We want to build a small floor-standing six-axis arm for firms that load machines and pack small parts. They run the cells themselves and pay for every repair, so their own fitters must be able to change a motor, and whatever wears out or runs down within a few years, with hand tools, and find the axis zeros again without a measuring rig. Plan on 1,500 a year and no more than €7,000 each to make, cabinet aside. We mill, turn, grind, weld, cut and fold sheet, paint and assemble here; outside we have forges, foundries of every kind, moulders, stampers, extruders, gear shops, platers and the usual drive suppliers.

It has to carry 5 kg at the tool face, tool included, and reach 706 mm from the base's turning axis to the wrist centre. The last three axes must take 12, 12 and 7 N m at most. The base should swing at least 150° each way and the wrist bend at least 90° each way. I'd like 300°/s on the first three axes, 400°/s on the others, and repeats within 0.05 mm. Two people lift it into place, so stay under 32 kg with the tool. The base, sockets included, must stand inside a 240 mm square. Halls are dry but dusty: no open drive parts.

Cell plates have four threads on a 160 mm square, M6 in old ones and M10 in new ones. Tools bolt on with four M5 on a 31.5 mm circle, with a 5 mm dowel and a 40 mm outside diameter. The drives sit in our 200 V cabinet; air comes at about 5 bar in 6 mm tube. Customers also want a dozen signal wires and an air line of their own at the forearm. The first tool should grip parts 6 to 13 mm thick, up to 0.3 kg, and lift flat pieces up to 0.1 kg with a suction cup.

---

**1. What 5 kg does at full stretch**

The worst hold is the arm level, with the load far enough out to give 12 N m at the wrist: 12 / 49 N = 0.245 m beyond the bend axis. I split the reach as 88 mm to the shoulder, 310 mm of lower arm, and a forearm of 305 mm along and 40 mm up: 88 + 310 + 308 = 706 mm.

- Shoulder (J2): 49 N × 0.863 m = 42 N m. The links (estimated at 7.8, 4.2 and 4.2 kg) add about 47, so 89 N m.
- Elbow (J3): 49 × 0.553 = 27, plus about 11, so 38 N m.

**2. Ratios between torque and speed**

I take 6,000 rpm as the servos' top speed. Then 300°/s allows at most 120 to 1, and 400°/s at most 90. Torque at the joint is motor torque × ratio × 0.7, or the reducer's limit if that is less.

| Axis | Motor, ratio | Needs, N m | Gives, rated / peak | Reducer's limit, mean / start |
|---|---|---|---|---|
| J1 swivel | 400 W, 95.65 | acceleration | 85 / 178 | 113 / 178 |
| J2 shoulder | 400 W, 108 | 89 | 96 / 178 | 113 / 178 |
| J3 elbow | 200 W, 90 | 38 | 40 / 96 | 61 / 96 |
| J4 roll | 50 W, 80 | 12 at most | 9 / 27 | 35 / 56 |
| J5 bend | 50 W, 80 | 12 at most | 9 / 27 | 14 / 30 |
| J6 twist | 50 W, 50 | 7 at most | 5.6 / 17 | 9 / 23 |

All six use strain wave reducers, because planetary stages would bring their backlash straight to the tool. The wrist moves its maxima on the motors' peaks and parks on the brakes. Larger motors for J5 and J6 would avoid that, but they lie across a forearm 96 mm wide, and these already fill 84 mm of it.

**3. Shoulder and elbow motors beside their axes**

A motor in line with the J2 reducer needs 21 + 27.5 + 122 = 171 mm. The drum is 137 mm long and must also hold a bearing and pass the cables. So both motors lie across a box in the lower arm and drive through 9 mm toothed belts under one side cover. At J2's peak the belt pulls 2.35 N m / 19.1 mm = 123 N.

The lower arm is a fork. One cheek sits on the reducer's output and the other on a 78 mm bearing, whose hollow trunnion lets the cables through. At 178 N m the output joint must hold 178 / 0.0285 = 6.2 kN. Twelve M4 screws of class 12.9, at about 6.4 kN each and friction 0.15, hold 11.5 kN. Their heads would sink into cast aluminium, so a steel ring takes them.

**4. A swivel with an open middle**

A motor straight under the J1 reducer would shut the cable way. I hang it 50.5 mm off centre and drive through module 1 gears, 46 to 55 teeth, in a closed grease case. The motor's corner reaches 84 mm from the axis, inside a barrel of about 86 mm inner radius. A fixed tube with a 24 mm bore keeps the cables off the spinning parts.

The price is backlash. With each tooth thinned by 0.06 mm, the free play at the wrist is 0.12 / 27.5 / 80 × 706 = 0.04 mm.

**5. A slim wrist**

An 84 mm motor behind the last reducer would push the tool out by that much and add 49 × 0.084 = 4 N m. Both wrist motors therefore sit in the forearm. One drives J5 by belt. The other turns a cross shaft on the J5 axis and a pair of mitre gears. J6 then turns when J5 moves, and the controller corrects it.

J5 and J6 use bare reducer sets 50 mm across, built into the forearm's tip and a wrist 62 mm wide; a housed unit would add its own case round that. The tool flange is stainless steel and runs in a crossed roller bearing.

**6. Castings for the links, dies for the covers**

The lower arm cut from solid would start as a 30 kg block (428 × 150 × 172 mm, lugs included). The cost aim rules that out. Base, turret, lower arm, elbow and forearm are A356 sand castings, because cores form their closed rooms. The domed covers have no undercuts and go to gravity dies. One forearm cover fits both sides, so its die makes 3,000 a year.

**7. Cables that twist**

The cable bundle runs up the J1 axis, crosses J2 and J3 on the side away from the belts, and goes through the hollow J4. It is tied either side of each joint at mid-travel. At J1, 241 mm of free length takes 170°, or 705° per metre; at J4, 207 mm takes 190°, or 918° per metre. The air hoses skip the tie below J1 and both ties at J4, and lie free there for at least 380 mm.

The forearm gets a 15-wire socket and an M5 air port. Valves sit in the elbow, and the tool's three hoses run outside.

**8. End of travel and lost zeros**

J1 has a hard stop at 171°: a 12 mm soft steel pin against a padded lug. It yields at roughly 14 kN (288 mm³ × 300 N/mm² / 6 mm), and is then pulled by its thread and replaced. The other axes rely on the controller's limits. ISO 10218-1 wants provision for limiting devices on J2 and J3, so they still need stops or safety-rated limits.

For J1, J2, J3 and J5 a setting pin drops through one link into the next at the home position. J4 and J6 have marks. The battery board has a second socket, so a new cell goes in before the old one comes out.

**9. The first tool**

A bought 20 mm bore gripper closes the fingers from 15 to 5 mm. At 42 N and friction 0.15 it holds 12.6 N; a 0.3 kg part weighs 3 N. A 9 mm cup at 0.6 bar pulls 3.8 N against 1 N.

**Making**

- Sand cast, then milled or bored: the five links.
- Gravity die cast, then faced and drilled: covers of lower arm, elbow and forearm.
- Milled 6061: wrist housing, gear case, J1 and J4 motor plates, tool plate, cup arm, fingers. The J5 cap is milled 7075.
- Turned aluminium: wrist nose and its ring, trunnions, shaft guard; swivel flange in 7075.
- Turned steel: shafts, ground on their seats; rings, clamps, hub and sleeve; the tool flange in stainless. The J1 gears are hobbed, induction hardened and honed.
- Laser-cut sheet: the other motor plates, brackets, bearing retainer, turret lid, floor, connector and socket plates.
- Turned acetal: two cable tubes.
- Circuit board in FR4: the battery board.
- Bought: motors, reducers, bearings, belts, pulleys, mitre gears, seals, pneumatics, connectors.

**Assembly and service**

1. Fit J1 reducer, swivel flange and turret to the base; add the J1 gears and motor from below.
2. Fit the J2 reducer and bearing, then slide the lower arm over the drum.
3. Build the elbow with both reducers and lower it between the arm's cheeks.
4. Fit the J2, J3 and J4 motors and tension their belts by sliding the motor plates.
5. Add forearm, wrist, shims, nose and wrist motors.
6. Lay the cables and set the zeros while all is open, then close the covers on liquid gasket.
7. Fit the tool.

The wrist's cables unplug under the elbow cover, so the J4 belt can be drawn off over the plugs.

**Check against the brief**

- 5 kg at 706 mm: met for holding, where friction helps: 89 / 108 = 0.82 of the J2 motor's 1.27 N m, and 38 / 90 = 0.42 of J3's 0.64. Lifting at full stretch, 89 of 96 and 38 of 40, rests on estimated masses: the links must be weighed and a cycle's mean torque worked out before release. Acceleration draws on the peaks.
- Wrist 12, 12 and 7 N m: met as maxima only; a cycle's mean must stay under 9, 9 and 5.6.
- Swing: 170° each way as drawn; that the J1 buffer leaves 150° must still be shown. Bend: met, 135° bare. With this tool's cup side toward the forearm, the tool plate touches before 120°.
- Speeds: to be tested under load; J2 needs 5,400 rpm and, at full stretch, 89 × 5.24 / 0.7 = 666 W from a 400 W motor. J3 likewise needs 38 × 5.24 / 0.7 = 284 W from 200 W, and J4 and J5 at their maxima 12 × 6.98 / 0.7 = 120 W from 50 W, so the motors' torque curves must be checked first.
- Repeats within 0.05 mm: to be tested; J1's gear play is the risk: 0.04 mm before the tolerance on the gears' centres, which must be added and may call for thicker teeth.
- Under 32 kg: met, 27.6 kg with the tool.
- 240 mm square: met, 214 × 196 mm with sockets.
- No open drives: missed as drawn. Covers close in the belts and gears, but the setting-pin holes of J2, J3 and J5 let dust in and need plugs.
- Cell plate: met; the 12 mm holes take M10, or M6 on thick washers. The extra M8 bolt through a locating hole is for plates that have a thread there.
- Tool face: met; its centre bore is 12 mm, not the 20 mm of ISO 9409-1.
- Supply and customer lines: met, two 6 mm air inlets, 15 wires and one air port.
- Gripping and suction: met by calculation at rest only. Swung at 300°/s at full reach, a flat piece pulls sideways with 0.1 × 5.24² × 0.81 = 2.2 N. The cup has 2.8 N to spare and would need friction of 0.8, so it must be larger. The grip at the ends of the 64 mm fingers must be read from the gripper's chart.
- Repairs: met with hand tools except at J1, and at J2 and J3 if a dead motor's brake sticks. The J1 motor comes out from below, so the arm must be lifted off its plate. Its pinion is bonded to the shaft, and needs heat and a puller, so we supply spare J1 motors with a pinion already bonded on; at 48 mm across, it passes the 50 mm seat in the motor plate. The J2 and J3 brakes sit in the motors, and the arm can drop once a motor or belt is loosened. Two bought axle stands for 1 t each, with rubber pads, therefore go in the box. Before such work the tool comes off and J2 and J3 turn to 80°, which lays the elbow on one stand, 330 mm above the cell plate, and the level forearm on the other, at 375 mm. They must bear twice the joints' 89 and 38 N m, as the arm may come down on them suddenly, though without slack: 178 / 0.305 = 584 N under the elbow, and 76 / 0.2 = 380 N under the forearm, 200 mm out. If a motor is dead, two people hold the arm, about 47 / 0.31 = 152 N at the elbow without the tool, while the cabinet frees that brake. If the brake sticks too, the arm must hang from a hoist, with slings round elbow and forearm. We have still to ask whether customers have one; if not, J2 and J3 need a clamp. Finding the zeros again is missed at J4 and J6: they are set by eye, on their marks, too coarsely for taught points, and need setting pins too.
- €7,000: not costed; quotes for motors, reducers and castings must settle it. Castings, die-cast covers, one forearm cover for both sides and laser-cut plates serve it.

Other weak spots: the J1 stop takes overruns at setting speed, not the loaded arm at full speed. It must catch that too, before the arm reaches someone beside the cell, and that need is missed: it takes a buffer with more travel, sized from the stretched arm's energy plus the motor's push and tested, which will cost some of the 20° of swing beyond the brief. The lifting eyes must come out before J3 works beyond 150°. The tool hoses span 671 mm in free air, so that they can wind with J4 and J6; they may catch on fixtures, and need a test at both ends of travel. Cable life in twist needs a test.

I haven't yet put the J1 buffer into the model that follows, and it holds up the arm's release.

design.py (build123d, millimetres) builds the pieces and their assembly, and ends with product, the parts list, where each made piece names the folder of its shop programs. Its other words: bodies: what moves as one, the first standing still; joins: how the copies of a body hold; joints: a tree, each at 0 in the pose drawn; couples: gears, screws, belts and cables; order: each copy with the way it comes from, and how far; show: about six seconds of the product at work; stands: false if it is held, hung or bolted down; mounted: what a wall, door or bench holds; comes_out: pulls right out; part_of: the larger machine; carries: the load of its use; yearly: how many are made in a year; spec: the ratings, loads, sizes and flows of such a product; drives: what moves each axis; tools: tool points with their payload; unit: two parts of one bought reducer or screw; harnesses: wires and cables with their ends, holds and runs, cut to length. Part 1 of 5:

FILE: design.py
"""Six-axis handling arm, 5 kg payload, 706 mm reach, with a gripper and a suction cup."""
import math
from collections import namedtuple
from contextlib import contextmanager
from functools import cache

from build123d import *


# ---- Axes and pose
SHOULDER_X, SHOULDER_Z = -88, 330
ARM_LENGTH, ELBOW_RISE, FORE_LENGTH, WRIST_LENGTH = 310, 40, 305, 80
LEAN, DROOP = 6, 32
RANGES = {"J1": (-170, 170), "J2": (-65, 150), "J3": (-70, 190), "J4": (-190, 190), "J5": (-135, 135), "J6": (-360, 360)}
POSE = {"J1": 0, "J2": -LEAN, "J3": -LEAN - DROOP, "J4": 0, "J5": DROOP, "J6": 0}

# ---- Shop practice
DRAFT, STOCK, WALL = 1, 1.5, 5  # sand castings: draft, machining stock, wall
LEAD = 0.5  # lead-in chamfer of seats and spigots
PLAY = 0.04  # a pilot is this much under its bore
PITCH = {2.5: 0.45, 3: 0.5, 4: 0.7, 5: 0.8, 6: 1, 8: 1.25, 10: 1.5}
CLEAR = {3: 3.4, 4: 4.5, 5: 5.5, 6: 6.6, 8: 9}
CAP_HEAD = {3: (5.5, 3, 2.5), 4: (7, 4, 3), 5: (8.5, 5, 4), 6: (10, 6, 5)}  # ISO 4762: across, high, key
BUTTON_HEAD = {3: (5.7, 1.65, 2), 4: (7.6, 2.2, 2.5), 5: (9.5, 2.75, 3)}  # ISO 7380
# Screws in the drives are class 12.9, tightened crosswise, with hardened washers on soft metal; they and all set screws go in with thread locker.
# Covers and plates are bedded in liquid gasket. The five sand castings come from the foundry in temper T6.
CLINCH_HOLE = 4.2  # self-clinching standoffs M3
WASHER_M3, WASHER_M4 = (3.2, 7, 0.5), (4.3, 9, 0.8)  # ISO 7089
DOWELS, DOWEL_HOLE = {3: 8, 4: 12}, 6  # ISO 2338: length by diameter; depth of the hole in a reducer's output
DOWEL_SLOT = 1  # where a pilot or another dowel has placed a piece, the dowel that clocks it stands in a slot, this much longer than wide
PULL_THREADS = {4: (2.5, 5), 12: (6, 12)}  # of pull dowels, by diameter: size and depth
NUT = {4: (7, 5), 5: (8, 6.2)}  # ISO 10511: across flats, high

# ---- Bought drives
Hollow = namedtuple("Hollow", "flange thick pcd hole body depth out bore shaft face out_pcd out_n out_m seat end end_pcd cover_pcd")
SIZE_25 = Hollow(115, 9, 102, 4, 90, 27.5, 21, 29, 35, 76, 57, 12, 4, 40, 42, 35.5, 77)
SIZE_20 = Hollow(95, 8, 84, 3, 74, 25.5, 19, 21, 26, 62, 46, 8, 4, 32, 34, 27.5, 64)
SIZE_17 = Hollow(84, 7, 74, 3, 64, 28.5, 20, 19, 24, 54, 40, 12, 3, 29, 32, 25.5, 55)
INPUT_END, SEAT_DEPTH, FLANGE_SCREWS = 6, 2, 12  # hollow units: input beyond the body, pilot in the output, screws
OUT_PROUD, OUT_PILOT = 3.5, 2.5  # an output stands this far out of its housing, and this deep in a link's recess
# J5 and J6 have size 14 component sets, built into the links. In a set's coordinates the circular spline lies on z = 0 and the cup hangs below it.
SPLINE_D, SPLINE_THICK, SPLINE_PCD, SPLINE_BORE = 50, 6, 44, 35.6
FLEX_DEPTH, FLEX_ROOM, FLEX_BOSS, FLEX_THICK, FLEX_BORE, FLEX_PCD = 18.5, 37.5, 23, 3, 11, 17  # the cup, the bore that it needs round it, and its boss
WAVE_D, WAVE_THICK, WAVE_HUB, WAVE_LENGTH, WAVE_BORE, WAVE_SCREW = 33.8, 5.7, 14.6, 10, 6, -2.3  # the wave generator; its hub points into the cup
Servo = namedtuple("Servo", "square corner flange pcd screw screws pilot shaft reach length cap")
SERVO_400 = Servo(60, 76, 6, 70, 5, 4, 50, 14, 21, 122, 20)
SERVO_200, SERVO_J1 = SERVO_400._replace(length=104), SERVO_400._replace(reach=25)
SERVO_50 = Servo(40, 53, 5, 46, 4, 2, 30, 8, 17.5, 84, 16)
SOCKET_X, SOCKET_Y = 12, 8  # the two sockets in a motor's encoder cap
Belt = namedtuple("Belt", "pitch width teeth driven driver face")  # face: the width of its pulleys
J2_BELT, J3_BELT = Belt(5, 9, 69, 32, 24, 13), Belt(5, 9, 87, 30, 27, 13)
J4_BELT, WRIST_BELT = Belt(3, 6, 75, 40, 40, 10), Belt(3, 6, 96, 20, 20, 9)
SET_SCREW = {5: (4, 5), 3: (3, 4)}  # thread and length, by belt pitch
BEARINGS = {"6812": (60, 78, 10), "6808": (40, 52, 7), "6806": (30, 42, 7), "6703": (17, 23, 4), "6802": (15, 24, 5), "6901": (12, 24, 6), "688": (8, 16, 5), "684": (4, 9, 4)}
CROSSED_ROLLER, WAVE_WASHER = (25, 41, 8), (12.8, 15.6, 0.2, 0.9)  # inner, outer, width; inner, outer, sheet, fitted height
# Each ball bearing is pressed by one ring only: the outer at a joint, the inner on a fast shaft. The other ring slides.
AT_JOINTS, SLIDING, SLIP = ("6812", "6808", "6806"), 0.03, 0.02  # play of a joint's journal; play of a sliding seat
SEATS = {name: (round(0.9996 * outer, 2) if name in AT_JOINTS else outer + SLIP, wide) for name, (_, outer, wide) in BEARINGS.items()}  # N7 where pressed
JOURNALS = {name: inner - SLIDING if name in AT_JOINTS else inner + 0.005 for name, (inner, _, _) in BEARINGS.items()}  # k5 where pressed
SHIM, NIP = 0.5, 0.1  # the middle one of a set of shims; the gap under a ring that clamps a bearing
FLOAT = 0.4  # a trunnion's spigot is this much under its bore: it centres itself in its bearing while the joint is turned, and is then screwed tight
BACKING = 0.3  # behind a sliding ring that nothing else shuts in, a face of the other link stands this far off
END_PLAY = 0.5  # their reducers place J2, J3 and both input shafts along the axis; the bearings at the other ends stand this far off their shoulders

# ---- Base
FOOT, FOOT_TOP, FOOT_PAD, PAD_HIGH, FOOT_CORNER = 196, 12, 46, 3, 17
ANCHOR_PITCH, ANCHOR_HOLE, ANCHOR_WASHER, THICK_WASHER = 160, 12, 3, 4
LOCATING_12, LOCATING_6 = [(-86, -60), (60, -86)], [(-64, -92), (-64, 92)]
BARREL_R, SHOULDER_R, BARREL_TOP, NECK_R, NECK_FROM, SEAM = 93, 90.5, 152, 80, 183, 199
BOX_WIDTH, BOX_BACK, BOX_TOP = 124, 102, 181
DECK_LOW, DECK_TOP, J1_SEAT, SEAT_BOSS = 182, 190, 192, 117
WINDOW_WIDTH, WINDOW_HIGH, WINDOW_Z = 92, 134, 96
PANEL_WIDTH, PANEL_HIGH, PANEL_THICK = 114, 158, 2
PANEL_SCREWS = [(y, WINDOW_Z + z) for y in (-52, 52) for z in (-72, 0, 72)]
POWER_AT, SIGNAL_AT, USER_AT, AIR_AT = (22, 103), (22, 55), (-24, 80), [(-14, 48), (-34, 48)]  # on the panel
Inlet = namedtuple("Inlet", "shell flange screws hole")  # MIL-DTL-26482 box receptacles, mounted from behind
POWER_INLET, SIGNAL_INLET = Inlet(34.9, 39.7, 31.8, 37.6), Inlet(31.8, 36.5, 29.4, 34.4)  # shells 22 and 20
INLET_FLANGE, INLET_FRONT, INLET_BACK, USER_HOLE, AIR_HOLE = 3, 14, -12, 16, 12
BOARD_AT, BOARD_SIZE, BOARD_THICK, BOARD_HOLES, BOARD_STAND = (14, 143), (54, 32), 1.6, [(-23, -12), (23, -12), (-23, 12), (23, 12)], 8
BATTERY_AT, BATTERY_D, BATTERY_LENGTH = (-35, 136), 14.5, 47
CLIP_BORE, CLIP_BAND, CLIP_WIDTH, CLIP_REACH, CLIP_TAIL, EARTH_AT, LUG_THICK = 14, 1.4, 12, 15.5, 6, (-14, 106), 1
BASE_PLUGS, PLUG_Y, SIDE_MARKS = [(NECK_R - 1, 188), (82, 173)], -6, [(91, z) for z in (169, 123, 108, 30)]
GREASE_IN, GREASE_OUT, GREASE_TUBE, GREASE_BORE, PLUG_BOSS = (-60, PLUG_Y), (-70, -10), 7, 4, (-88, -54)  # drillings from the upper and the lower plug down to the gear case
FLOOR_D, FLOOR_SEAT, FLOOR_PCD, FLOOR_LUG, DRIVER_PLUG = 182, 5.5, 166, 16, (10, 6)
# J1's stop: a soft steel pin in the turret meets a pad on the base's lug at 171.4 degrees. In a crash the pin bends before either casting yields, and is then pulled and renewed.
STOP_PIN, STOP_CIRCLE, STOP_DEEP = (12, 24), 90, 6  # diameter and length; from J1; below the lug's top
STOP_END, STOP_HALF, STOP_FLANK, STOP_CUTTER, STOP_PLINTH, STOP_PAD = 98, 5.5, 7.5, 6, (30, 190.5), (13, 7, 2)  # the lug's flanks are milled
NAMEPLATE = (88, -37), (18, 32)  # place and size of the pad for the maker's plate
ZERO_PIN, ZERO_DEPTH, J1_ZERO_X = 4, 4, 88  # at the home pose a setting pin drops through one link into the next

# ---- J1 drive
MODULE, WHEEL_TEETH, PINION_TEETH, GEAR_WIDTH, BACKLASH = 1, 55, 46, 10, 0.06
GEAR_GRADE = 6  # ISO 1328, for 14 m/s at the top of a move; the closed case is packed with semi-fluid grease
J1_MOTOR_X = -MODULE * (WHEEL_TEETH + PINION_TEETH) / 2
CASE_HIGH, CASE_R, LOBE_R, CASE_ROOF, WHEEL_ROOM, PINION_ROOM = 25.5, 48, 28.5, 7, 62, 51
DUCT_D, DUCT_Y, DUCT_SOCKET = 4.2, -3, 6.5  # in the case's roof, from the inlet to the mesh
J1_PLATE_THICK, J1_PLATE_R, PINION_HUB, PINION_LENGTH, PINION_SCREW, WHEEL_HUB = 8, 84, 28, 20, 6.5, (48, 4)
J1_TUBE, J1_TUBE_BORE, J1_TUBE_LENGTH, J1_TUBE_HEAD, J1_COLLAR, COLLAR_THICK = 27, 24, 94, 28, 44, 2
BASE_STAND = 50  # the harness is tied this far under the J1 plate, so that it has length to twist
SWIVEL_D, SWIVEL_RIM, SWIVEL_HUB, SWIVEL_PILOT, SWIVEL_PCD, SWIVEL_PLAY = 144, 6, 9, 112, 130, 0.12
J1_OUT, J1_COVER = J1_SEAT + SIZE_25.out, J1_SEAT - SIZE_25.depth
J1_PLATE_Z = J1_COVER - CASE_HIGH - J1_PLATE_THICK

# ---- Turret
SKIRT_LOW, SKIRT_TOP, CONE_R, CONE_TOP = SEAM + 1, 237, 40, 284
NECK_HALF, RIDGE_X, RIDGE_Z, SLOPE = 47, -2, 311, 35
DRUM_HALF, DRUM_END, DRUM_R, DRUM_NEAR_R, DRUM_STEP = 70, 68.5, 57, 62, -26  # the reducer's output, and the drum's faces
RING_THICK, SUPPORT_SHOULDER, TURRET_EARTH_X = 12, 72, 44
LID_LENGTH, LID_WIDTH, LID_THICK, LID_MID = 84, 72, 2, 45
LID_SCREWS = [(-37, -30), (-37, 30), (-4, -31), (-4, 31), (31, -27), (31, 27)]
STOP_FROM, STOP_TO, STOP_R, STOP_Y = -62, -43, 95, -66  # the boss under the shoulder, as angles about J2

# ---- Lower arm
CHEEK_IN, CHEEK_FLOOR, CHEEK_PAD, CHEEK_OUT = 71.5, 76.5, 78, 86
HIP_R, TOP_R, WAIST_X, HIP_BLEND, TOP_BLEND = 62, 56, -41, 200, 45
ARM_SCREWS = [(0, -56), (-50, 26), (55, 27), (-35, 134), (53, 125), (-35, 231), (51, 233), (-50, 308), (50, 308), (0, 360)]
LUGS = [[(-42, 75), (-73, 43, 6), (-68, 30, 6), (-48, 28)], [(54, 64), (73, 42, 15), (78, 16, 6), (66, 12, 6), (54, 8)], [(-2, -61), (40, -62.5, 7), (45, -38), (30, -38)]]
LUG_HOLES, TAB_HOLE, LUG_OUT = [(-57, 52), (-65, 39), (66, 36), (71, 22)], (36, -54.5), 83
BOX_FRONT, BOX_REAR, BOX_LOW, BOX_KNEE, BOX_HIGH, BOX_WALL = -40, 56, 64.5, 168, 203, 4.5
COVER_HIGH, COVER_RIM, COVER_BEVEL, COVER_WALL, POCKET_R, POCKET_FLOOR = 18, 6, 15, 3.2, 11, 3.2
MOTOR_X, PLATE_THICK, PLATE_SIZE, PLATE_EARS = 9, 5, (60, 59), [(x, y) for x in (-37, 37) for y in (-9, 9)]
TRUNNION_D, TRUNNION_THICK, TRUNNION_PILOT, TRUNNION_BORE, TRUNNION_PCD = 86, 4, 66, 52, 76
CLAMP_THICK, PULLEY_Y, SADDLES, ARM_EARTH = 3, 92.5, [(8, 72), (8, 193)], (30, 190)
ZERO_R, ZERO_ANGLES = 47, (-45, 45)  # setting holes of J2 and J3 in the far cheek
GUARD_FLANGE, GUARD_THICK, GUARD_D, GUARD_LENGTH = 86, 3, 55, 23  # over the input of J2
SHAFT_FLANGE, SHAFT_BODY, SHAFT_WAIST, KEY = 4, 14, 10, (4, 4, 10)  # input shafts of J2 and J3

# ---- Elbow; its origin is on J4, above J3
ELBOW_HALF, ELBOW_TOP, ELBOW_BACK, ELBOW_LOW, ELBOW_FRONT, ELBOW_DRUM_R = 59, 51.5, 50, -86, -48, 53
HUMP_X, HUMP_R, CROWN_EDGE, KEEL_EDGE = 18, 46, 11, 5  # the top rolls over to the cover from here; radii of the upper and lower edges
NOSE_R, NOSE_FROM, NOSE_FACE, J4_SEAT, BROW_R = 50, -64, -73, -63, 24
EYE_X, EYE_Y, EYE_Z, EYE_BOSS, EYE_BEAD = (-42, 11), (-47, 35), 56, 16, (6, 1.5)  # a low bead joins each pair of bosses
HOOD_HALF, HOOD_TOP, HOOD_LOW, HOOD_BACK, HOOD_FLANGE, HOOD_RIM = 48, 29, -81, 91, 3, (38, 15)
LOOM_PAD, LOOM_PAD_D = (-10, EYE_Y[1], 52), 18  # between the far bosses, for the saddle of the tool's hoses
HOOD_SCREWS = [(s * y, z) for s in (-1, 1) for y, z in ((52, -78), (53, 27))]
J4_MOTOR_Y, J4_PLATE_THICK, J4_EARS, J4_SLIDE, ELBOW_EARTH = 12, 6, (26, -66), (-0.6, 2), (-39, 6)  # J4_SLIDE: the motor's travel, tight to slack
POST_WIDTH, POST_DEEP, POST_STEP, POST_RUN = 12, 11, 2.5, 5  # cast posts carry the J4 motor and two harness brackets
VALVE_X, VALVE_Z, VALVE_SIZE, VALVE_SCREWS = -10, 22, (56, 22, 22), (-24, 13)  # on the far wall
EXHAUSTS, GRIPPER_PORTS, CUP_PORT, FILTER_LENGTH = [(-15.5, -5), (-15.5, 5)], [(-5.5, 0), (4.5, 0)], (22, 0), 32  # all open outside the wall
VALVE_PORTS = [*EXHAUSTS, *GRIPPER_PORTS, CUP_PORT]
J4_BELT_X = J4_SEAT + SIZE_17.depth + INPUT_END + 3
J4_PLATE_X = J4_BELT_X + J4_BELT.face / 2 + 2

# ---- Forearm, in the elbow's coordinates
FORE_BACK, FORE_BAND, FORE_KNEE, FORE_WAIST, FORE_HIGH, FORE_END_R = -75, -90, -216, -284, 48.5, 36
FORE_HALF, BAND_HALF, FORK_HALF, FORK_ROOT, FORE_FLOOR, FORE_PAD = 48, 52, 32, -226, 36.5, 38
FORE_SCREWS = [(x, s * z) for x, z in ((-96, 37), (-148, 42.5), (-219, 42.5), (-290, 30.5)) for s in (-1, 1)] + [(-336.8, 0)]
SIDE_LOW, SIDE_HIGH, SIDE_TIP, SIDE_RAMP = 8.5, 13.5, 12, (-153, -198, -236)  # the covers rise over the pulleys
HATCH_X, HATCH_SIZE, HATCH_Z, HATCH_SOCKET, HATCH_PORT, PORT_HOLE = -118, (46, 36), 52, -122, (-106.5, -5), 8
HATCH_OPENING = (HATCH_X + 1, 36, 23)  # its middle, length and width
SOCKET_HIGH, PORT_HIGH = 8, 5.5  # over the plate
HATCH_SCREWS = [(HATCH_X + x, y) for x in (-19, 19) for y in (-14, 14)]
J4_WALL, DRIVER_HOLE, PLUG_WALL, PLUG_SEAT, J4_TUBE, J4_TUBE_BORE, J4_TUBE_HEAD, J4_TUBE_LENGTH = 6, 48, 6, 52, 18, 16, 27, 76
WRIST_MOTOR_Z, SMALL_PLATE, THIN_PLATE, SMALL_EARS, SMALL_PULLEY_Y, FORE_WINDOW = 20.5, (41, 41), 4, [(-27.5, 0), (27.5, 0)], 51, (-216, -120)
J5_SPLINE, BEND_FLATS, BEND_CORNER, BEND_THICK, BEND_PCD = 36, 54.5, 5, 9, 56  # the spline's face from the middle; the hexagonal cap over it
FORK_CUT, FORK_CUTTER, FORE_EARTH, J5_ZERO = -246, 20, (-106, 14), (28.5, 135)  # the fork is milled as far as the wrist swings
J4_OUT = J4_SEAT - SIZE_17.out

# ---- Wrist and tool; their origin is the wrist centre
WRIST_HALF, WRIST_R, WRIST_FACE, WRIST_WEB, WRIST_ROOM, WRIST_PLUG_X = 31, 33, -37, 6, 34, -32
SNOUT_SQUARE, SNOUT_THICK, SNOUT_SCREW, SNOUT_WAIST, SNOUT_D, SNOUT_SEAMS = 62, 4, 25, 59, 62, (47, 53)
SNOUT_FRONT, SNOUT_END, NOSE_RING_PCD, NOSE_RING_SPIGOT, J6_ZERO_R = 72, 75, 55, 49, 28
FLANGE_D, FLANGE_PCD, FLANGE_BORE, SEAL = 40, 31.5, (12, 6), (40, 47, 4)
J6_SPLINE, TWIST_HUB, ROLLER_SHOULDER, CLAMP_D, CLAMP_SPIGOT = 40, (2, 3), 29, 24, 5.5  # the hub's collar and spigot
RETAINER_D, RETAINER_BORE, RETAINER_PCD, RETAINER_THICK = 38, 21, 31, 2
HUB_D, HUB_THICK, HUB_PILOT, HUB_PCD, HUB_END = 50, 3, 34, 42, 21  # the wrist's trunnion
FLINGER = (15, 2)  # on the cross shaft: it shuts in the outer bearing and its wave washer, and keeps the belt's dust off them
MITRE_TEETH, MITRE_FACE, MITRE_HUB, MITRE_SEAT = 20, 4.5, 15, 22
TOOL_BACK, TOOL_THICK, TOOL_WIDTH, TOOL_TOP, TOOL_LOW = -78, 10, 50, 38, -60
CUP_X, CUP_Y, CUP_ARM, SPARE_HOLES = -106, 8, (26, 22, 10), [(0, -31), (0, -46)]
GRIP_Y, GRIP_Z, GRIP_BODY, GRIP_GUIDE, GRIP_SCREWS = -12, 17, (53, 26, 42), (9.5, 18, 50), 32
JAW_SIZE, JAW_OPEN, JAW_STROKE, JAW_HOLES = (20, 10, 8), 13, 5, (7, 16)
FINGER_BLOCK, FINGER_LENGTH, FINGER_BLADE, FINGER_GAP = (28, 18, 18), 64, 4, 15
STEM_NUT, CUP_SEAT = 2, -36
THROTTLES, THROTTLE_TURN = [(-110, -7), (-97, -18)], 75
LOOM_FREE, LOOM_OUT, LOOM_FORK, LOOM_IN = 671, (-115, 18), (-120, 24, 19), (70, 53)  # the hoses' free span: length; turn and rise at the elbow; its end behind the gripper; turn and rise there
TOOL_FRONT = TOOL_BACK - TOOL_THICK
JAW_ROOT = TOOL_FRONT - GRIP_BODY[0] - GRIP_GUIDE[0]

# ---- Harness brackets
BRACKET_WIDTH, BRACKET_THICK, BRACKET_FOOT, BRACKET_HIGH, BRACKET_HOLES, BRACKET_TIE, BRACKET_NOTCH = 14, 2, 24, 55, (10.5, 19), 47, (4, 5)
CAP_WALL, CAP_LENGTH = 1.5, 24
MAIN_BUNDLE, WRIST_BUNDLE, TOOL_BUNDLE = 13.5, 8, 9

X, Y, Z = Vector(1, 0, 0), Vector(0, 1, 0), Vector(0, 0, 1)
ON = (Align.CENTER, Align.CENTER, Align.MIN)
UNDER = (Align.CENTER, Align.CENTER, Align.MAX)
WORLD = Location()
ARM = Location((SHOULDER_X, 0, SHOULDER_Z), (0, LEAN, 0))
ELBOW = ARM * Location((0, 0, ARM_LENGTH), (0, POSE["J3"], 0)) * Pos(0, 0, ELBOW_RISE)
WRIST = ELBOW * Location((-FORE_LENGTH, 0, 0), (0, DROOP, 0))


def at(origin, out, across=None):
    """A place whose z points out of a face."""
    return Plane(origin, x_dir=across or (Y if abs(Vector(out).X) > 0.99 else X), z_dir=out).location


def side(y):
    """The plane at y, drawn in x and z; it faces -y."""
    return Plane.XZ.offset(-y)


def polar(radius, degrees, centre=(0, 0)):
    return centre[0] + radius * math.cos(math.radians(degrees)), centre[1] + radius * math.sin(math.radians(degrees))


def circle_of(place, pcd, count, start=0):
    return [place * Pos(*polar(pcd / 2, start + 360 * k / count)) for k in range(count)]


def spots(place, points):
    return [place * Pos(*p) for p in points]


def raised(places, height):
    return [p * Pos(0, 0, height) for p in places]


Holes = namedtuple("Holes", "places d depth kind", defaults=["plain"])  # plain, blind, reamed, reamed blind, sunk, tapped or tapped through


def drill(*sets):
    """Cuts sets of holes into the part being built. A blind thread has three pitches of core hole under it."""
    for holes in sets:
        with Locations(*raised(holes.places, 0.6)):
            Cylinder(holes.d / 2, holes.depth + 0.6, align=UNDER, mode=Mode.SUBTRACT)
            if holes.kind == "tapped":
                Cylinder((holes.d - PITCH[holes.d]) / 2, holes.depth + 0.6 + 3 * PITCH[holes.d], align=UNDER, mode=Mode.SUBTRACT)
            if holes.kind == "blind":
                with Locations((0, 0, -holes.depth - 0.6)):
                    Cone(0, holes.d / 2, 0.3 * holes.d, align=UNDER, mode=Mode.SUBTRACT)
            if holes.kind == "reamed blind":
                Cylinder(holes.d / 2 - 0.1, holes.depth + 0.6 + 1, align=UNDER, mode=Mode.SUBTRACT)


def flipped(spots_, depth=0):
    return [p * Pos(0, 0, -depth) * Rot(180, 0, 0) for p in spots_]


def clock_spot(face, unit):
    """The dowel that clocks a link on a hollow reducer's output stands between two screws."""
    return circle_of(face, unit.out_pcd, 1, 180 / unit.out_n)


def dowel_slot():
    """Its length lies on x, toward what has placed the piece."""
    with BuildSketch() as slot:
        SlotCenterToCenter(DOWEL_SLOT, 4)
    return slot.sketch


def spline_spots(face):
    return circle_of(face, SPLINE_PCD, 6)


def flex_spots(face):
    return circle_of(face, FLEX_PCD, 6)


def turned(points, place=WORLD):
    """A solid of revolution about the z of place, from (radius, z) corners; a third number rounds the corner."""
    with BuildPart() as body:
        with BuildSketch(Plane(place * Plane.XZ.location)):
            add(outline(points))
        revolve(axis=Axis(place.position, Plane(place).z_dir))
    return body.part


def outline(points):
    """A polygon; a third number rounds that corner."""
    corners = [p[:2] for p in points]
    area = sum(a[0] * b[1] - a[1] * b[0] for a, b in zip(corners, corners[1:] + corners[:1]))
    with BuildSketch() as sketch:
        Polygon(*(corners if area > 0 else corners[::-1]), align=None)
        for p in points:
            if len(p) > 2:
                fillet(sketch.vertices().sort_by_distance((*p[:2], 0))[0], p[2])
    return sketch.sketch


def prism(sketch, plane, length, taper=0):
    with BuildPart() as body:
        with BuildSketch(plane):
            add(sketch)
        extrude(amount=length, taper=taper)
    return body.part


def drafted(sketch, half, edge=0):
    """A side view drawn out to both sides of the parting y = 0, with draft and rounded edges."""
    with BuildPart() as body:
        add(prism(sketch, side(0), half, DRAFT))
        if edge:
            fillet(body.faces().sort_by(Axis.Y)[0].edges(), edge)
        mirror(about=Plane.XZ)
    return body.part


def blend(solid, radius, wanted=lambda edge: True):
    """Adds a solid to the part being built, with a fillet in the corner where the two meet."""
    add(solid)
    fillet([edge for edge in edges(Select.NEW) if wanted(edge)], radius)


def bore(place, *steps):
    """What a boring tool takes from the face at place: (diameter, depth) steps, each with its lead-in."""
    points, top = [(0, 4), (steps[0][0] / 2 + LEAD, 4)], 0
    for d, depth in steps:
        points += [(d / 2 + LEAD, -top), (d / 2, -top - LEAD), (d / 2, -depth)]
        top = depth
    return turned(points + [(0, -top)], place)


def skim(place, length=400, width=400):
    """What a face mill takes off above place."""
    with BuildPart() as stock:
        with Locations(place):
            Box(length, width, 12, align=ON)
    return stock.part


# ================================================================ Base
BASE_BACK = at((BOX_BACK, 0, 0), X)
BASE_HOLES = {
    "reducer": Holes(circle_of(Pos(0, 0, J1_SEAT), SIZE_25.pcd, FLANGE_SCREWS), 4, 15, "tapped through"),
    "driver": Holes(circle_of(Pos(0, 0, DECK_TOP), SWIVEL_PCD, 8, 22.5), DRIVER_PLUG[0], DECK_TOP - DECK_LOW + 1),
    "anchor": Holes([at((x * ANCHOR_PITCH / 2, y * ANCHOR_PITCH / 2, 0), -Z) for x in (-1, 1) for y in (-1, 1)], ANCHOR_HOLE, FOOT_TOP),
    "locating": Holes([at((*p, 0), -Z) for p in LOCATING_12], 12, FOOT_TOP, "reamed"),
    "dowel": Holes([at((*p, 0), -Z) for p in LOCATING_6], 6, FOOT_TOP, "reamed"),
    "panel": Holes(spots(BASE_BACK, PANEL_SCREWS), 4, 8, "tapped through"),
    "plug": Holes([at((-r, PLUG_Y, z), -X) for r, z in BASE_PLUGS], 8, 10, "tapped"),  # grease inlet and vent of the J1 gears
    "plug seat": Holes([at((-r - 5, PLUG_Y, z), -X) for r, z in BASE_PLUGS], 12, 5, "sunk"),
    "mark": Holes([at((x, (z - FOOT_TOP) * math.tan(math.radians(DRAFT)) - BOX_WIDTH / 2, z), -Y) for x, z in SIDE_MARKS], 10, 0.8, "sunk"),
    "inlet": Holes([at((-BASE_PLUGS[0][0], PLUG_Y, BASE_PLUGS[0][1]), -X)], GREASE_BORE, BASE_PLUGS[0][0] + GREASE_IN[0] + 1, "sunk"),
    "inlet riser": Holes([at((*GREASE_IN, J1_COVER + 3), -Z)], GREASE_BORE, BASE_PLUGS[0][1] - J1_COVER - 3, "blind"),
    "grease tube": Holes([at((*p, J1_COVER + 3), -Z) for p in (GREASE_IN, GREASE_OUT)], GREASE_TUBE, 5, "blind"),
    "floor": Holes(circle_of(at((0, 0, FLOOR_SEAT), -Z), FLOOR_PCD, 4, 45), 4, FLOOR_LUG - FLOOR_SEAT, "tapped through"),
    "zero": Holes([Pos(J1_ZERO_X, 0, SEAM)], ZERO_PIN, ZERO_DEPTH, "reamed blind"),
}


def plug_boss():
    with BuildSketch() as boss:
        with Locations(((3 - NECK_R + PLUG_BOSS[1]) / 2, PLUG_Y)):
            RectangleRounded(NECK_R - 3 + PLUG_BOSS[1], 16, 3)
    return boss.sketch


STOP_PASSES = [[(x, s * (STOP_HALF + STOP_CUTTER / 2)) for x in (STOP_END + STOP_CUTTER, STOP_CIRCLE - STOP_PAD[0] / 2)] for s in (-1, 1)]


@cache
def base_outside():
    back = BOX_BACK + STOCK + 3.8
    with BuildPart() as box:
        with BuildSketch(Plane.XY.offset(FOOT_TOP - 1)):
            with Locations(((back - 0.6) / 2, 0)):
                RectangleRounded(back - 0.6, BOX_WIDTH, 6)
        extrude(amount=BOX_TOP - FOOT_TOP + 1, taper=DRAFT)
        fillet(box.faces().sort_by(Axis.Z)[-1].edges(), 2)
    with BuildPart() as base:
        add(turned([(0, FOOT_TOP - 1), (BARREL_R + 3, FOOT_TOP - 1), (BARREL_R, FOOT_TOP + 3, 5), (SHOULDER_R, BARREL_TOP + 8, 40),
                    (NECK_R + 0.3, NECK_FROM - 3, 12), (NECK_R - 0.1, SEAM + STOCK), (0, SEAM + STOCK)]))
        blend(box.part, 4, lambda edge: edge.center().Z > FOOT_TOP - 0.9)
        with BuildPart() as plate:
            with BuildSketch(Plane.XY.offset(PAD_HIGH)) as foot:
                with Locations(((back - FOOT / 2) / 2, 0)):
                    RectangleRounded(back + FOOT / 2, FOOT, FOOT_CORNER)
            extrude(amount=FOOT_TOP - PAD_HIGH, taper=2 * DRAFT)
            fillet(plate.faces().sort_by(Axis.Z)[-1].edges(), 1.2)
        with BuildSketch(Plane.XY.offset(PAD_HIGH)):  # four corner pads
            add(foot.sketch_local)
            Rectangle(FOOT - 2 * FOOT_PAD, 2 * FOOT, mode=Mode.SUBTRACT)
            Rectangle(2 * FOOT, FOOT - 2 * FOOT_PAD, mode=Mode.SUBTRACT)
        extrude(amount=-PAD_HIGH - STOCK, taper=3 * DRAFT)
        for wide, top in (STOP_PLINTH, (2 * (STOP_HALF + STOCK), SEAM + STOCK)):  # the lug of J1's stop and zero, on its plinth
            with BuildSketch(Plane.XY.offset(BOX_TOP - 1)):
                with Locations(((NECK_R - 4 + STOP_END) / 2, 0)):
                    RectangleRounded(STOP_END - NECK_R + 4, wide, 2)
            extrude(amount=top - BOX_TOP + 1, taper=DRAFT)
        with BuildSketch(Plane.XY.offset(BOX_TOP - 1)):  # pad for the maker's plate
            with Locations(NAMEPLATE[0]):
                RectangleRounded(*NAMEPLATE[1], 2)
        extrude(amount=2.2, taper=10)
        add(turned([(0, DECK_TOP + 4), (SEAT_BOSS / 2, DECK_TOP + 4), (SEAT_BOSS / 2 + 0.5, DECK_TOP), (NECK_R - WALL - 2, DECK_TOP, 1.5),
                    (NECK_R - WALL - 1, SEAM + 5), (0, SEAM + 5)]), mode=Mode.SUBTRACT)
        add(prism(plug_boss(), Plane.XY.offset(DECK_TOP - 1), 6, 3 * DRAFT))
    return base.part


@cache
def base_room():
    bore_r, boss_low = SIZE_25.body / 2 - 2, DECK_LOW - 5
    with BuildPart() as room:
        add(turned([(0, -4), (BARREL_R - WALL, -4), (BARREL_R - WALL, FOOT_TOP), (SHOULDER_R - WALL + 0.5, BARREL_TOP + 8, 35), (NECK_R - WALL + 0.5, NECK_FROM - 3),
                    (NECK_R - WALL - 2, DECK_LOW), (SEAT_BOSS / 2 + 1, DECK_LOW), (SEAT_BOSS / 2 - 2, boss_low), (bore_r, boss_low), (bore_r, DECK_TOP + 8), (0, DECK_TOP + 8)]))
        with BuildSketch(Plane.YZ.offset(40)):
            with Locations((0, (BOX_TOP + FOOT_TOP - WALL) / 2)):
                RectangleRounded(BOX_WIDTH - 2 * WALL - 6, BOX_TOP - FOOT_TOP - WALL, 5)
        extrude(amount=BOX_BACK - 40 - 8)
        with BuildSketch(Plane.YZ.offset(60)):
            with Locations((0, WINDOW_Z)):
                RectangleRounded(WINDOW_WIDTH, WINDOW_HIGH, 8)
        extrude(amount=BOX_BACK - 50)
        with Locations((sum(PLUG_BOSS) / 2, PLUG_Y, J1_COVER + 3)):  # boss of the two plugs
            Box(PLUG_BOSS[1] - PLUG_BOSS[0], 22, DECK_TOP - J1_COVER, align=ON, mode=Mode.SUBTRACT)
        with Locations(*circle_of(Pos(0, 0, FLOOR_SEAT - STOCK), FLOOR_PCD + 3, 4, 45)):  # lugs for the floor
            Cylinder(6.5, FLOOR_LUG - FLOOR_SEAT + STOCK, align=ON, mode=Mode.SUBTRACT)
    return room.part


def make_base():
    with BuildPart() as base:
        add(base_outside())
        add(base_room(), mode=Mode.SUBTRACT)
        for face in (at((0, 0, 0), -Z), Pos(0, 0, SEAM), BASE_BACK):
            add(skim(face), mode=Mode.SUBTRACT)
        with Locations((0, 0, J1_SEAT)):
            Cylinder(SEAT_BOSS / 2 + 2, 5, align=ON, mode=Mode.SUBTRACT)
        add(bore(Pos(0, 0, J1_SEAT), (SIZE_25.body, J1_SEAT - DECK_LOW + 6)), mode=Mode.SUBTRACT)
        Cylinder(FLOOR_D / 2 + 0.3, FLOOR_SEAT, align=ON, mode=Mode.SUBTRACT)
        with BuildSketch(Plane.XY.offset(SEAM - STOP_FLANK)):
            for start, finish in STOP_PASSES:
                SlotCenterPoint(((start[0] + finish[0]) / 2, start[1]), start, STOP_CUTTER)
        extrude(amount=STOP_FLANK, mode=Mode.SUBTRACT)
        drill(*BASE_HOLES.values())
    return base.part


# ================================================================ Turret
SLOPE_FACE = Location((RIDGE_X, 0, RIDGE_Z), (0, SLOPE, 0)) * Pos(LID_MID, 0, 0)
TURRET_RING = at((0, 0, J1_OUT + SWIVEL_RIM), -Z)
J2_UNIT = at((SHOULDER_X, SIZE_25.out - DRUM_HALF, SHOULDER_Z), -Y)
STOP_ROOT = SKIRT_LOW + 2
STOP_NOSE = [(-76, STOP_ROOT), (-101, STOP_ROOT, 2), (-101, 214, 3), (-85, 237), (-76, 237)]
ZERO_LUG = (203, 218)
NOSE_SLANT = at((-93, 0, 225.5), (-23, 0, 16), Y)
TURRET_HOLES = {
    "swivel": Holes(circle_of(TURRET_RING, SWIVEL_PCD, 8, 22.5), 5, RING_THICK + 1, "tapped through"),
    "dowel": Holes(circle_of(TURRET_RING, SWIVEL_PCD, 1), 4, RING_THICK + 1, "reamed"),
    "J1 zero": Holes([at((J1_ZERO_X, 0, ZERO_LUG[0]), -Z)], ZERO_PIN, ZERO_LUG[1] - ZERO_LUG[0], "reamed"),
    "J2 zero": Holes([at((x, DRUM_END, z), Y) for x, z in [polar(ZERO_R, ZERO_ANGLES[0], (SHOULDER_X, SHOULDER_Z))]], ZERO_PIN, ZERO_DEPTH, "reamed blind"),
    "reducer": Holes(circle_of(J2_UNIT, SIZE_25.pcd, FLANGE_SCREWS), 4, 12, "tapped"),
    "lid": Holes(spots(SLOPE_FACE, LID_SCREWS), 4, 13, "tapped through"),
    "stop pin": Holes([at((-STOP_CIRCLE, 0, STOP_ROOT), -Z)], STOP_PIN[0], SEAM - STOP_DEEP + STOP_PIN[1] - STOP_ROOT, "reamed blind"),
    "transport": Holes(spots(NOSE_SLANT, [(-10, 0), (10, 0)]), 6, 8, "tapped"),
}


def drum_seat(unit):
    """The steps in a drum's near face that take a reducer's flange and body."""
    deep = unit.out - DRUM_HALF + DRUM_END
    return (unit.flange + 1, deep), (unit.body, deep + 15)


def neck(inset):
    """The body between skirt and drum: flat sides, a sloping back, and a round front that leans out under the drum."""
    low, top = SKIRT_TOP - 12 + 1.2 * inset, RIDGE_Z - inset
    lift = (STOCK + 0.7 - 2.1 * inset) / math.cos(math.radians(SLOPE))
    ridge = RIDGE_X + (lift + inset) / math.tan(math.radians(SLOPE))
    back = RIDGE_Z + lift - (90 - RIDGE_X) * math.tan(math.radians(SLOPE))
    with BuildPart() as body:
        for z, reach in ((low, 1), (SHOULDER_Z, 46)):
            with BuildSketch(Plane.XY.offset(z)):
                with Locations((-reach / 2, 0)):
                    SlotCenterToCenter(reach, 2 * (NECK_R - 1.5 - inset))
        loft(ruled=True)
        add(drafted(outline([(-130, low - 20), (90, low - 20), (90, back), (ridge, top), (-130, top)]), NECK_HALF - inset, 8 - inset), mode=Mode.INTERSECT)
    return body.part


@cache
def turret_outside():
    shoulder = (SHOULDER_X, SHOULDER_Z)
    end = DRUM_END + STOCK
    with BuildPart() as turret:
        add(turned([(0, SKIRT_LOW - STOCK - 1.5), (NECK_R, SKIRT_LOW - STOCK), (NECK_R, SKIRT_TOP, 8), (CONE_R, CONE_TOP), (0, CONE_TOP)]))
        blend(neck(0), 2, lambda edge: edge.center().Z < CONE_TOP - 5)
        blend(turned([(0, -end), (DRUM_R - 1, -end), (DRUM_R + 0.3, 0), (DRUM_R - 0.2, -DRUM_STEP - 4, 6), (DRUM_NEAR_R, -DRUM_STEP + 4, 6),
                      (DRUM_NEAR_R - 0.8, end), (0, end)], at((SHOULDER_X, 0, SHOULDER_Z), -Y)), 5)
        boss = outline([polar(DRUM_R - 2, STOP_FROM, shoulder), (*polar(STOP_R, STOP_FROM, shoulder), 3), (*polar(STOP_R, STOP_TO, shoulder), 3), polar(DRUM_R - 2, STOP_TO, shoulder)])
        add(prism(boss, side(-NECK_HALF + 3), -STOP_Y - NECK_HALF + 3, 2 * DRAFT))
        add(drafted(outline(STOP_NOSE), 20, 1.2))
        add(drafted(outline([(NECK_R - 3, ZERO_LUG[0]), (94, ZERO_LUG[0], 2), (94, ZERO_LUG[1], 2), (NECK_R - 3, ZERO_LUG[1])]), 6))  # zero mark
        add(prism(outline([(-14, 291, 2), (8, 291, 2), (8, 299, 2), (-14, 299, 2)]), side(-NECK_HALF + 1), 2.2, 10))  # pad for the axis mark
    return turret.part


@cache
def turret_room():
    ring = J1_OUT + SWIVEL_RIM
    skirt, inner, seat = NECK_R - WALL - 0.5, DRUM_R - WALL, DRUM_HALF - SIZE_25.out
    with BuildPart() as room:
        add(turned([(0, SEAM - 8), (skirt, SEAM - 8), (skirt, ring - STOCK), (SWIVEL_PILOT / 2 - 2, ring - STOCK), (SWIVEL_PILOT / 2 - 2, ring + RING_THICK),
                    (skirt, ring + RING_THICK, 1.5), (skirt, SKIRT_TOP - 1.5), (CONE_R - 3, CONE_TOP - 4), (0, CONE_TOP - 4)]))
        add(neck(WALL + 0.5))
        with Locations(J2_UNIT):  # boss of the J2 reducer
            Cylinder(DRUM_R - 1.5, 13.5, align=UNDER, mode=Mode.SUBTRACT)
        add(turned([(0, -DRUM_HALF - 6), (34, -DRUM_HALF - 6), (34, 15 - DRUM_END), (44, 15 - DRUM_END), (46, 7 - DRUM_END), (inner - 1, 7 - DRUM_END, 2), (inner - 0.5, 33, 3), (43, 36), (43, seat + STOCK),
                    (SIZE_25.flange / 2 - 1.5, seat + STOCK), (SIZE_25.flange / 2 - 1.5, DRUM_HALF + 6), (0, DRUM_HALF + 6)], at((SHOULDER_X, 0, SHOULDER_Z), -Y)))
        with BuildSketch(Plane(SLOPE_FACE * Pos(-3, 0, 6))):
            RectangleRounded(LID_LENGTH - 18, LID_WIDTH - 28, 8)
        extrude(amount=-22)
    return room.part


def make_turret():
    with BuildPart() as turret:
        add(turret_outside())
        add(turret_room(), mode=Mode.SUBTRACT)
        with Locations((0, 0, SKIRT_LOW)):
            Cylinder(NECK_R + 2, 6, align=UNDER, mode=Mode.SUBTRACT)
        with Locations(TURRET_RING):
            Cylinder(NECK_R - WALL - 0.5, 6, align=ON, mode=Mode.SUBTRACT)
        add(bore(TURRET_RING, (SWIVEL_PILOT, RING_THICK + 1)), mode=Mode.SUBTRACT)
        add(skim(SLOPE_FACE, 110, 110), mode=Mode.SUBTRACT)
        for way in (-1, 1):
            add(skim(at((SHOULDER_X, way * DRUM_END, SHOULDER_Z), way * Y), 126, 126), mode=Mode.SUBTRACT)
        add(bore(at((SHOULDER_X, -DRUM_END, SHOULDER_Z), -Y), *drum_seat(SIZE_25)), mode=Mode.SUBTRACT)
        add(bore(at((SHOULDER_X, DRUM_END, SHOULDER_Z), Y), SEATS["6812"], (SUPPORT_SHOULDER, 16)), mode=Mode.SUBTRACT)
        drill(*TURRET_HOLES.values())
    return turret.part


# ================================================================ Lower arm
def belt_centres(belt):
    """The distance between the pulleys that an endless belt asks for."""
    big, small = (n * belt.pitch / (2 * math.pi) for n in (belt.driven, belt.driver))
    centres = belt.pitch * belt.teeth / 2
    for _ in range(20):
        slant = math.asin((big - small) / centres)
        centres = (belt.pitch * belt.teeth - big * (math.pi + 2 * slant) - small * (math.pi - 2 * slant)) / (2 * math.cos(slant))
    return centres


def leg(hypotenuse, other):
    return math.sqrt(hypotenuse**2 - other**2)


J2_MOTOR_Z = leg(belt_centres(J2_BELT), MOTOR_X)
J3_MOTOR_Z = ARM_LENGTH - leg(belt_centres(J3_BELT), MOTOR_X)
ARM_JOINTS = ((0, SIZE_25), (ARM_LENGTH, SIZE_20))
BIG_MOTORS = [at((MOTOR_X, -CHEEK_PAD, z), -Y, -X) for z in (J2_MOTOR_Z, J3_MOTOR_Z)]
ARM_HOLES = {
    "near cover": Holes([at((x, -CHEEK_OUT, z), -Y) for x, z in ARM_SCREWS], 5, 8, "tapped"),
    "far cover": Holes([at((x, CHEEK_OUT, z), Y) for x, z in ARM_SCREWS], 5, 8, "tapped"),
    "J2 output": Holes(circle_of(at((0, -CHEEK_PAD, 0), -Y), SIZE_25.out_pcd, SIZE_25.out_n), CLEAR[4], 10),
    "J3 output": Holes(circle_of(at((0, -CHEEK_PAD, ARM_LENGTH), -Y), SIZE_20.out_pcd, SIZE_20.out_n), CLEAR[4], 10),
    "J2 plate": Holes(spots(BIG_MOTORS[0], PLATE_EARS), 4, 9, "tapped through"),
    "J3 plate": Holes(spots(BIG_MOTORS[1], PLATE_EARS), 4, 9, "tapped through"),
    "J2 trunnion": Holes(circle_of(at((0, CHEEK_PAD, 0), Y), TRUNNION_PCD, 6), 4, 7, "tapped through"),
    "J3 trunnion": Holes(circle_of(at((0, CHEEK_PAD, ARM_LENGTH), Y), TRUNNION_PCD, 6), 4, 7, "tapped through"),
    "saddle": Holes([at((x, CHEEK_PAD, z), Y) for x, z in SADDLES], 4, 7, "tapped through"),
    "earth": Holes([at((ARM_EARTH[0], CHEEK_PAD, ARM_EARTH[1]), Y)], 4, 7, "tapped through"),
    "dowel": Holes([p for z, unit in ARM_JOINTS for p in clock_spot(at((0, -CHEEK_PAD, z), -Y), unit)], 4, 10, "reamed"),
    "zero": Holes([at((0, CHEEK_FLOOR, z), Y) * Pos(*polar(ZERO_R, -angle)) for (z, _), angle in zip(ARM_JOINTS, ZERO_ANGLES)], ZERO_PIN, WALL, "reamed"),
    "lug": Holes([at((x, -LUG_OUT, z), -Y) for x, z in LUG_HOLES], 6, LUG_OUT - CHEEK_IN, "tapped through"),
    "tab": Holes([at((TAB_HOLE[0], -LUG_OUT, TAB_HOLE[1]), -Y)], 4, LUG_OUT - CHEEK_IN),
}


def arm_outline(inset=0.0):
    """The side view of cheeks and covers: two round ends, a straight back and a hollow waist."""
    hip, top, knee = HIP_R - inset, TOP_R - inset, (0, ARM_LENGTH)
    back = math.degrees(math.asin((HIP_R - TOP_R) / ARM_LENGTH))
    low = math.degrees(math.acos((HIP_BLEND - WAIST_X) / (HIP_BLEND + HIP_R)))
    high = math.degrees(math.acos((TOP_BLEND - WAIST_X) / (TOP_BLEND + TOP_R)))
    hollow_low, hollow_high = polar(HIP_R + HIP_BLEND, 180 - low), polar(TOP_R + TOP_BLEND, 180 + high, knee)
    with BuildSketch() as sketch:
        with BuildLine():
            ThreePointArc(polar(hip, 180 - low), (0, -hip), polar(hip, back))
            Line(polar(hip, back), polar(top, back, knee))
            ThreePointArc(polar(top, back, knee), polar(top, 90, knee), polar(top, 180 + high, knee))
            ThreePointArc(*(polar(TOP_BLEND + inset, a, hollow_high) for a in (high, high / 2, 0)))
            Line(polar(TOP_BLEND + inset, 0, hollow_high), polar(HIP_BLEND + inset, 0, hollow_low))
            ThreePointArc(*(polar(HIP_BLEND + inset, a, hollow_low) for a in (0, -low / 2, -low)))
        make_face()
    return sketch.sketch


def motor_box(inset=0.0):
    """Its upper front corner is sloped to clear the folded forearm."""
    slope = (BOX_FRONT + (BOX_HIGH - BOX_KNEE) / math.tan(math.radians(-RANGES["J3"][0])), BOX_HIGH, 26)
    with BuildSketch() as box:
        add(outline([(BOX_FRONT, BOX_LOW, 25), (BOX_REAR, BOX_LOW, 25), (BOX_REAR, BOX_HIGH, 20), slope, (BOX_FRONT, BOX_KNEE, 40)]))
        if inset:
            offset(amount=-inset)
    return box.sketch


def cheek_pocket():
    with BuildSketch() as pocket:
        add(arm_outline(WALL))
        with Locations(*ARM_SCREWS):
            Circle(6, mode=Mode.SUBTRACT)
    return pocket.sketch


def motor_plate_outline(size, ears, longer):
    """A motor's square with two ears for the slots."""
    with BuildSketch() as sketch:
        RectangleRounded(*size, 4)
        RectangleRounded(2 * (ears[-1][0] + 5 + longer), 2 * (ears[-1][1] + 6.5), 4)
    return sketch.sketch


def cheek_pads(way):
    """The raised faces in a cheek's pocket that are machined."""
    with BuildSketch() as pads:
        for z, unit in ARM_JOINTS:
            with Locations((0, z)):
                Circle(unit.out_pcd / 2 + 6 if way < 0 else TRUNNION_D / 2 - 0.5)
        if way < 0:
            with Locations((MOTOR_X, J2_MOTOR_Z), (MOTOR_X, J3_MOTOR_Z)):
                RectangleRounded(83, 28, 6)
        else:
            with Locations(*SADDLES, ARM_EARTH):
                Circle(9)
    return pads.sketch


def back_face_r(unit):
    return unit.out_pcd / 2 + 4

@cache
def arm_outside():
    with BuildPart() as arm:
        add(prism(motor_box(), side(CHEEK_IN), 2 * CHEEK_IN))
        for way in (-1, 1):
            add(prism(arm_outline(), side(way * CHEEK_IN), -way * (CHEEK_OUT + STOCK - CHEEK_IN), DRAFT))
        for lug in LUGS:
            add(prism(outline(lug), side(-CHEEK_IN), LUG_OUT - CHEEK_IN, 2 * DRAFT))
        for z, unit in ARM_JOINTS:  # pads for the reducers' outputs; their slopes lead the arm on
            with Locations(at((0, -CHEEK_IN, z), Y)):
                Cone(back_face_r(unit) + 2, back_face_r(unit) - 2, CHEEK_IN - DRUM_HALF + STOCK, align=ON)
    return arm.part


@cache
def arm_room():
    with BuildPart() as room:
        for way in (-1, 1):
            add(prism(cheek_pocket(), side(way * CHEEK_FLOOR), -way * 14))
            add(prism(cheek_pads(way), side(way * CHEEK_FLOOR), -way * (CHEEK_PAD + STOCK - CHEEK_FLOOR)), mode=Mode.SUBTRACT)
        add(prism(motor_box(BOX_WALL), side(CHEEK_IN), CHEEK_IN + DRUM_HALF))
        with BuildSketch(side(-DRUM_HALF + 1)):  # the motors go in here
            add(motor_box(BOX_WALL + 0.5))
            with Locations((MOTOR_X, 0)):
                Rectangle(SERVO_400.square + 5, 600, mode=Mode.INTERSECT)
        extrude(amount=14)
        with BuildSketch(side(DRUM_HALF)):  # their plugs are reached here
            with Locations((MOTOR_X - 2, (J2_MOTOR_Z + J3_MOTOR_Z) / 2 - 1)):
                RectangleRounded(72, 94, 14)
        extrude(amount=-14)
        for z, unit in ARM_JOINTS:
            for way, d in ((-1, unit.seat), (1, TRUNNION_PILOT)):
                with Locations(at((0, way * (DRUM_HALF - 4), z), way * Y)):
                    Cylinder(d / 2 - 2, 18, align=ON)
    return room.part


def make_lower_arm():
    with BuildPart() as arm:
        add(arm_outside())
        add(arm_room(), mode=Mode.SUBTRACT)
        for way in (-1, 1):
            add(skim(at((0, way * CHEEK_OUT, ARM_LENGTH / 2), way * Y), 200, 500), mode=Mode.SUBTRACT)
            add(prism(cheek_pads(way), side(way * CHEEK_PAD), -way * 3), mode=Mode.SUBTRACT)
        for z, unit in ARM_JOINTS:
            with Locations(at((0, -DRUM_HALF, z), Y)):
                Cylinder(back_face_r(unit) + 1, 3, align=ON, mode=Mode.SUBTRACT)
            add(bore(at((0, -CHEEK_PAD, z), -Y), (unit.seat, 10)), mode=Mode.SUBTRACT)
            add(bore(at((0, CHEEK_PAD, z), Y), (TRUNNION_PILOT, 10)), mode=Mode.SUBTRACT)
        drill(*ARM_HOLES.values())
    return arm.part


# A cover lies on z = 0 and is drawn in the cheek's x and z; hand is 1 for the near one and -1 for the far one.
def arm_cover_holes(hand):
    return {"screw": Holes([at((hand * x, z, 0), -Z) for x, z in ARM_SCREWS], CLEAR[5], POCKET_FLOOR)}


def arm_dome(inset):
    """The cover's form: a low rim, a broad rounded bevel and a flat crown."""
    high, edge = COVER_HIGH - inset, 0.4 + inset
    rim = COVER_RIM - 0.4 * inset
    with BuildPart() as dome:
        add(prism(arm_outline(edge - 0.3), Plane.XY.offset(-STOCK - bool(inset)), rim + STOCK + bool(inset), 2 * DRAFT))
        extrude(dome.faces().sort_by(Axis.Z)[-1], amount=high - rim, taper=math.degrees(math.atan(COVER_BEVEL / (COVER_HIGH - COVER_RIM))))
        fillet(dome.faces().sort_by(Axis.Z)[-1].edges(), 22 - inset)
        fillet(dome.edges().filter_by_position(Axis.Z, rim - 0.01, rim + 0.01), 9 - inset)
    return dome.part


@cache
def arm_cover_casting(hand):
    pockets = [(x + 2.5 * (x > 0) - 2.5 * (x < 0), z + (2.5 * math.copysign(1, z) if x == 0 else 0)) for x, z in ARM_SCREWS]
    with BuildPart() as hollow:
        add(arm_dome(COVER_WALL))
        with Locations(*[(*p, -STOCK - 2) for p in pockets]):
            Cone(POCKET_R + COVER_WALL + 1.5, POCKET_R + COVER_WALL + 2.7, 24, align=ON, mode=Mode.SUBTRACT)
    with BuildPart() as cover:
        add(arm_dome(0))
        add(hollow.part, mode=Mode.SUBTRACT)
        with Locations(*[(*p, POCKET_FLOOR) for p in pockets]):
            add(turned([(0, 0), (POCKET_R, 0, 2.5), (POCKET_R + 3, COVER_HIGH), (0, COVER_HIGH)]), mode=Mode.SUBTRACT)
        if hand < 0:
            mirror(about=Plane.YZ, mode=Mode.REPLACE)
    return cover.part


def arm_cover(hand):
    with BuildPart() as cover:
        add(arm_cover_casting(hand))
        add(skim(at((0, ARM_LENGTH / 2, 0), -Z), 200, 500), mode=Mode.SUBTRACT)
        drill(*arm_cover_holes(hand).values())
    return cover.part


def make_belt_cover():
    return arm_cover(1)


def make_harness_cover():
    return arm_cover(-1)


# ================================================================ Elbow
J3_UNIT = at((0, SIZE_20.out - DRUM_HALF, -ELBOW_RISE), -Y)
J4_UNIT = at((J4_SEAT, 0, 0), -X)
ELBOW_REAR = at((ELBOW_BACK, 0, 0), X)
VALVE = at((VALVE_X, ELBOW_HALF, VALVE_Z), Y)
J4_MOTOR_AT = (J4_MOTOR_Y, -leg(belt_centres(J4_BELT), J4_MOTOR_Y))
J4_POSTS = [(J4_MOTOR_Y + s * J4_EARS[0], J4_EARS[1]) for s in (-1, 1)]
ELBOW_BRACKETS = [at((-12.5, 35, -15), X, Z), at((9, 0, CAP_WALL + WRIST_BUNDLE / 2), X, Z)]  # behind J3, and on the J4 axis
# Each post: the middle of its milled face, the length between its round ends, and the middle and size in y and z of the web that joins it to a wall.
Post = namedtuple("Post", "face run web_at web deep")
POSTS = [*(Post(at((J4_PLATE_X, y, z), X, Z), POST_RUN, (y, z - 11), (POST_WIDTH, 22), 28) for y, z in J4_POSTS),
         *(Post(spot * Pos(sum(BRACKET_HOLES) / 2, 0, 0), BRACKET_HOLES[1] - BRACKET_HOLES[0], *web, POST_DEEP) for spot, web in zip(ELBOW_BRACKETS, (((46, 0), (22, 16)), ((0, 36), (POST_WIDTH, 24)))))]
ELBOW_HOLES = {
    "J3 reducer": Holes(circle_of(J3_UNIT, SIZE_20.pcd, FLANGE_SCREWS), 3, 9, "tapped"),
    "J4 reducer": Holes(circle_of(J4_UNIT, SIZE_17.pcd, FLANGE_SCREWS), 3, 8, "tapped"),
    "hood": Holes(spots(ELBOW_REAR, HOOD_SCREWS), 4, 8, "tapped"),
    "eye": Holes([Pos(x, y, EYE_Z) for x in EYE_X for y in EYE_Y], 8, 17, "tapped"),  # the last turn is the tap's lead
    "saddle": Holes([Pos(*LOOM_PAD)], 4, WALL + 2, "tapped through"),
    "valve": Holes(spots(VALVE, [(x, 0) for x in VALVE_SCREWS]), CLEAR[4], WALL + 1),
    "air": Holes(spots(VALVE, VALVE_PORTS), 9, WALL + 1),
    "motor plate": Holes(spots(at((J4_PLATE_X, 0, 0), X), J4_POSTS), 4, 11, "tapped"),
    "bracket": Holes([spot * Pos(x, 0, 0) for spot in ELBOW_BRACKETS for x in BRACKET_HOLES], 4, POST_DEEP, "tapped through"),
    "earth": Holes(spots(ELBOW_REAR, [ELBOW_EARTH]), 4, 9, "tapped through"),
    "zero": Holes([at((0, DRUM_END, -ELBOW_RISE), Y) * Pos(*polar(ZERO_R, -ZERO_ANGLES[1]))], ZERO_PIN, ZERO_DEPTH, "reamed blind"),
}


def elbow_outline(front, back, inset, keel):
    """The side view: a level top that rolls over in one arc to the back; keel has the two lower corners, each with its radius."""
    top, radius = ELBOW_TOP - inset, HUMP_R - inset
    end = (back, top - radius + leg(radius, back - HUMP_X))
    with BuildSketch() as sketch:
        with BuildLine():
            Polyline(end, (back, keel[0][1]), *(corner[:2] for corner in keel), (front, top), (HUMP_X, top))
            RadiusArc((HUMP_X, top), end, radius)
        make_face()
        for x, z, corner in keel:
            if corner:
                fillet(sketch.vertices().sort_by_distance((x, z, 0))[0], corner)
    return sketch.sketch


def eye_boss():
    """It flares into the top; its face has stock."""
    r = EYE_BOSS / 2
    return turned([(0, -18), (r + 1.6, -18), (r + 1.6, -7), (r + 0.1, -4, 3), (r, STOCK), (0, STOCK)])
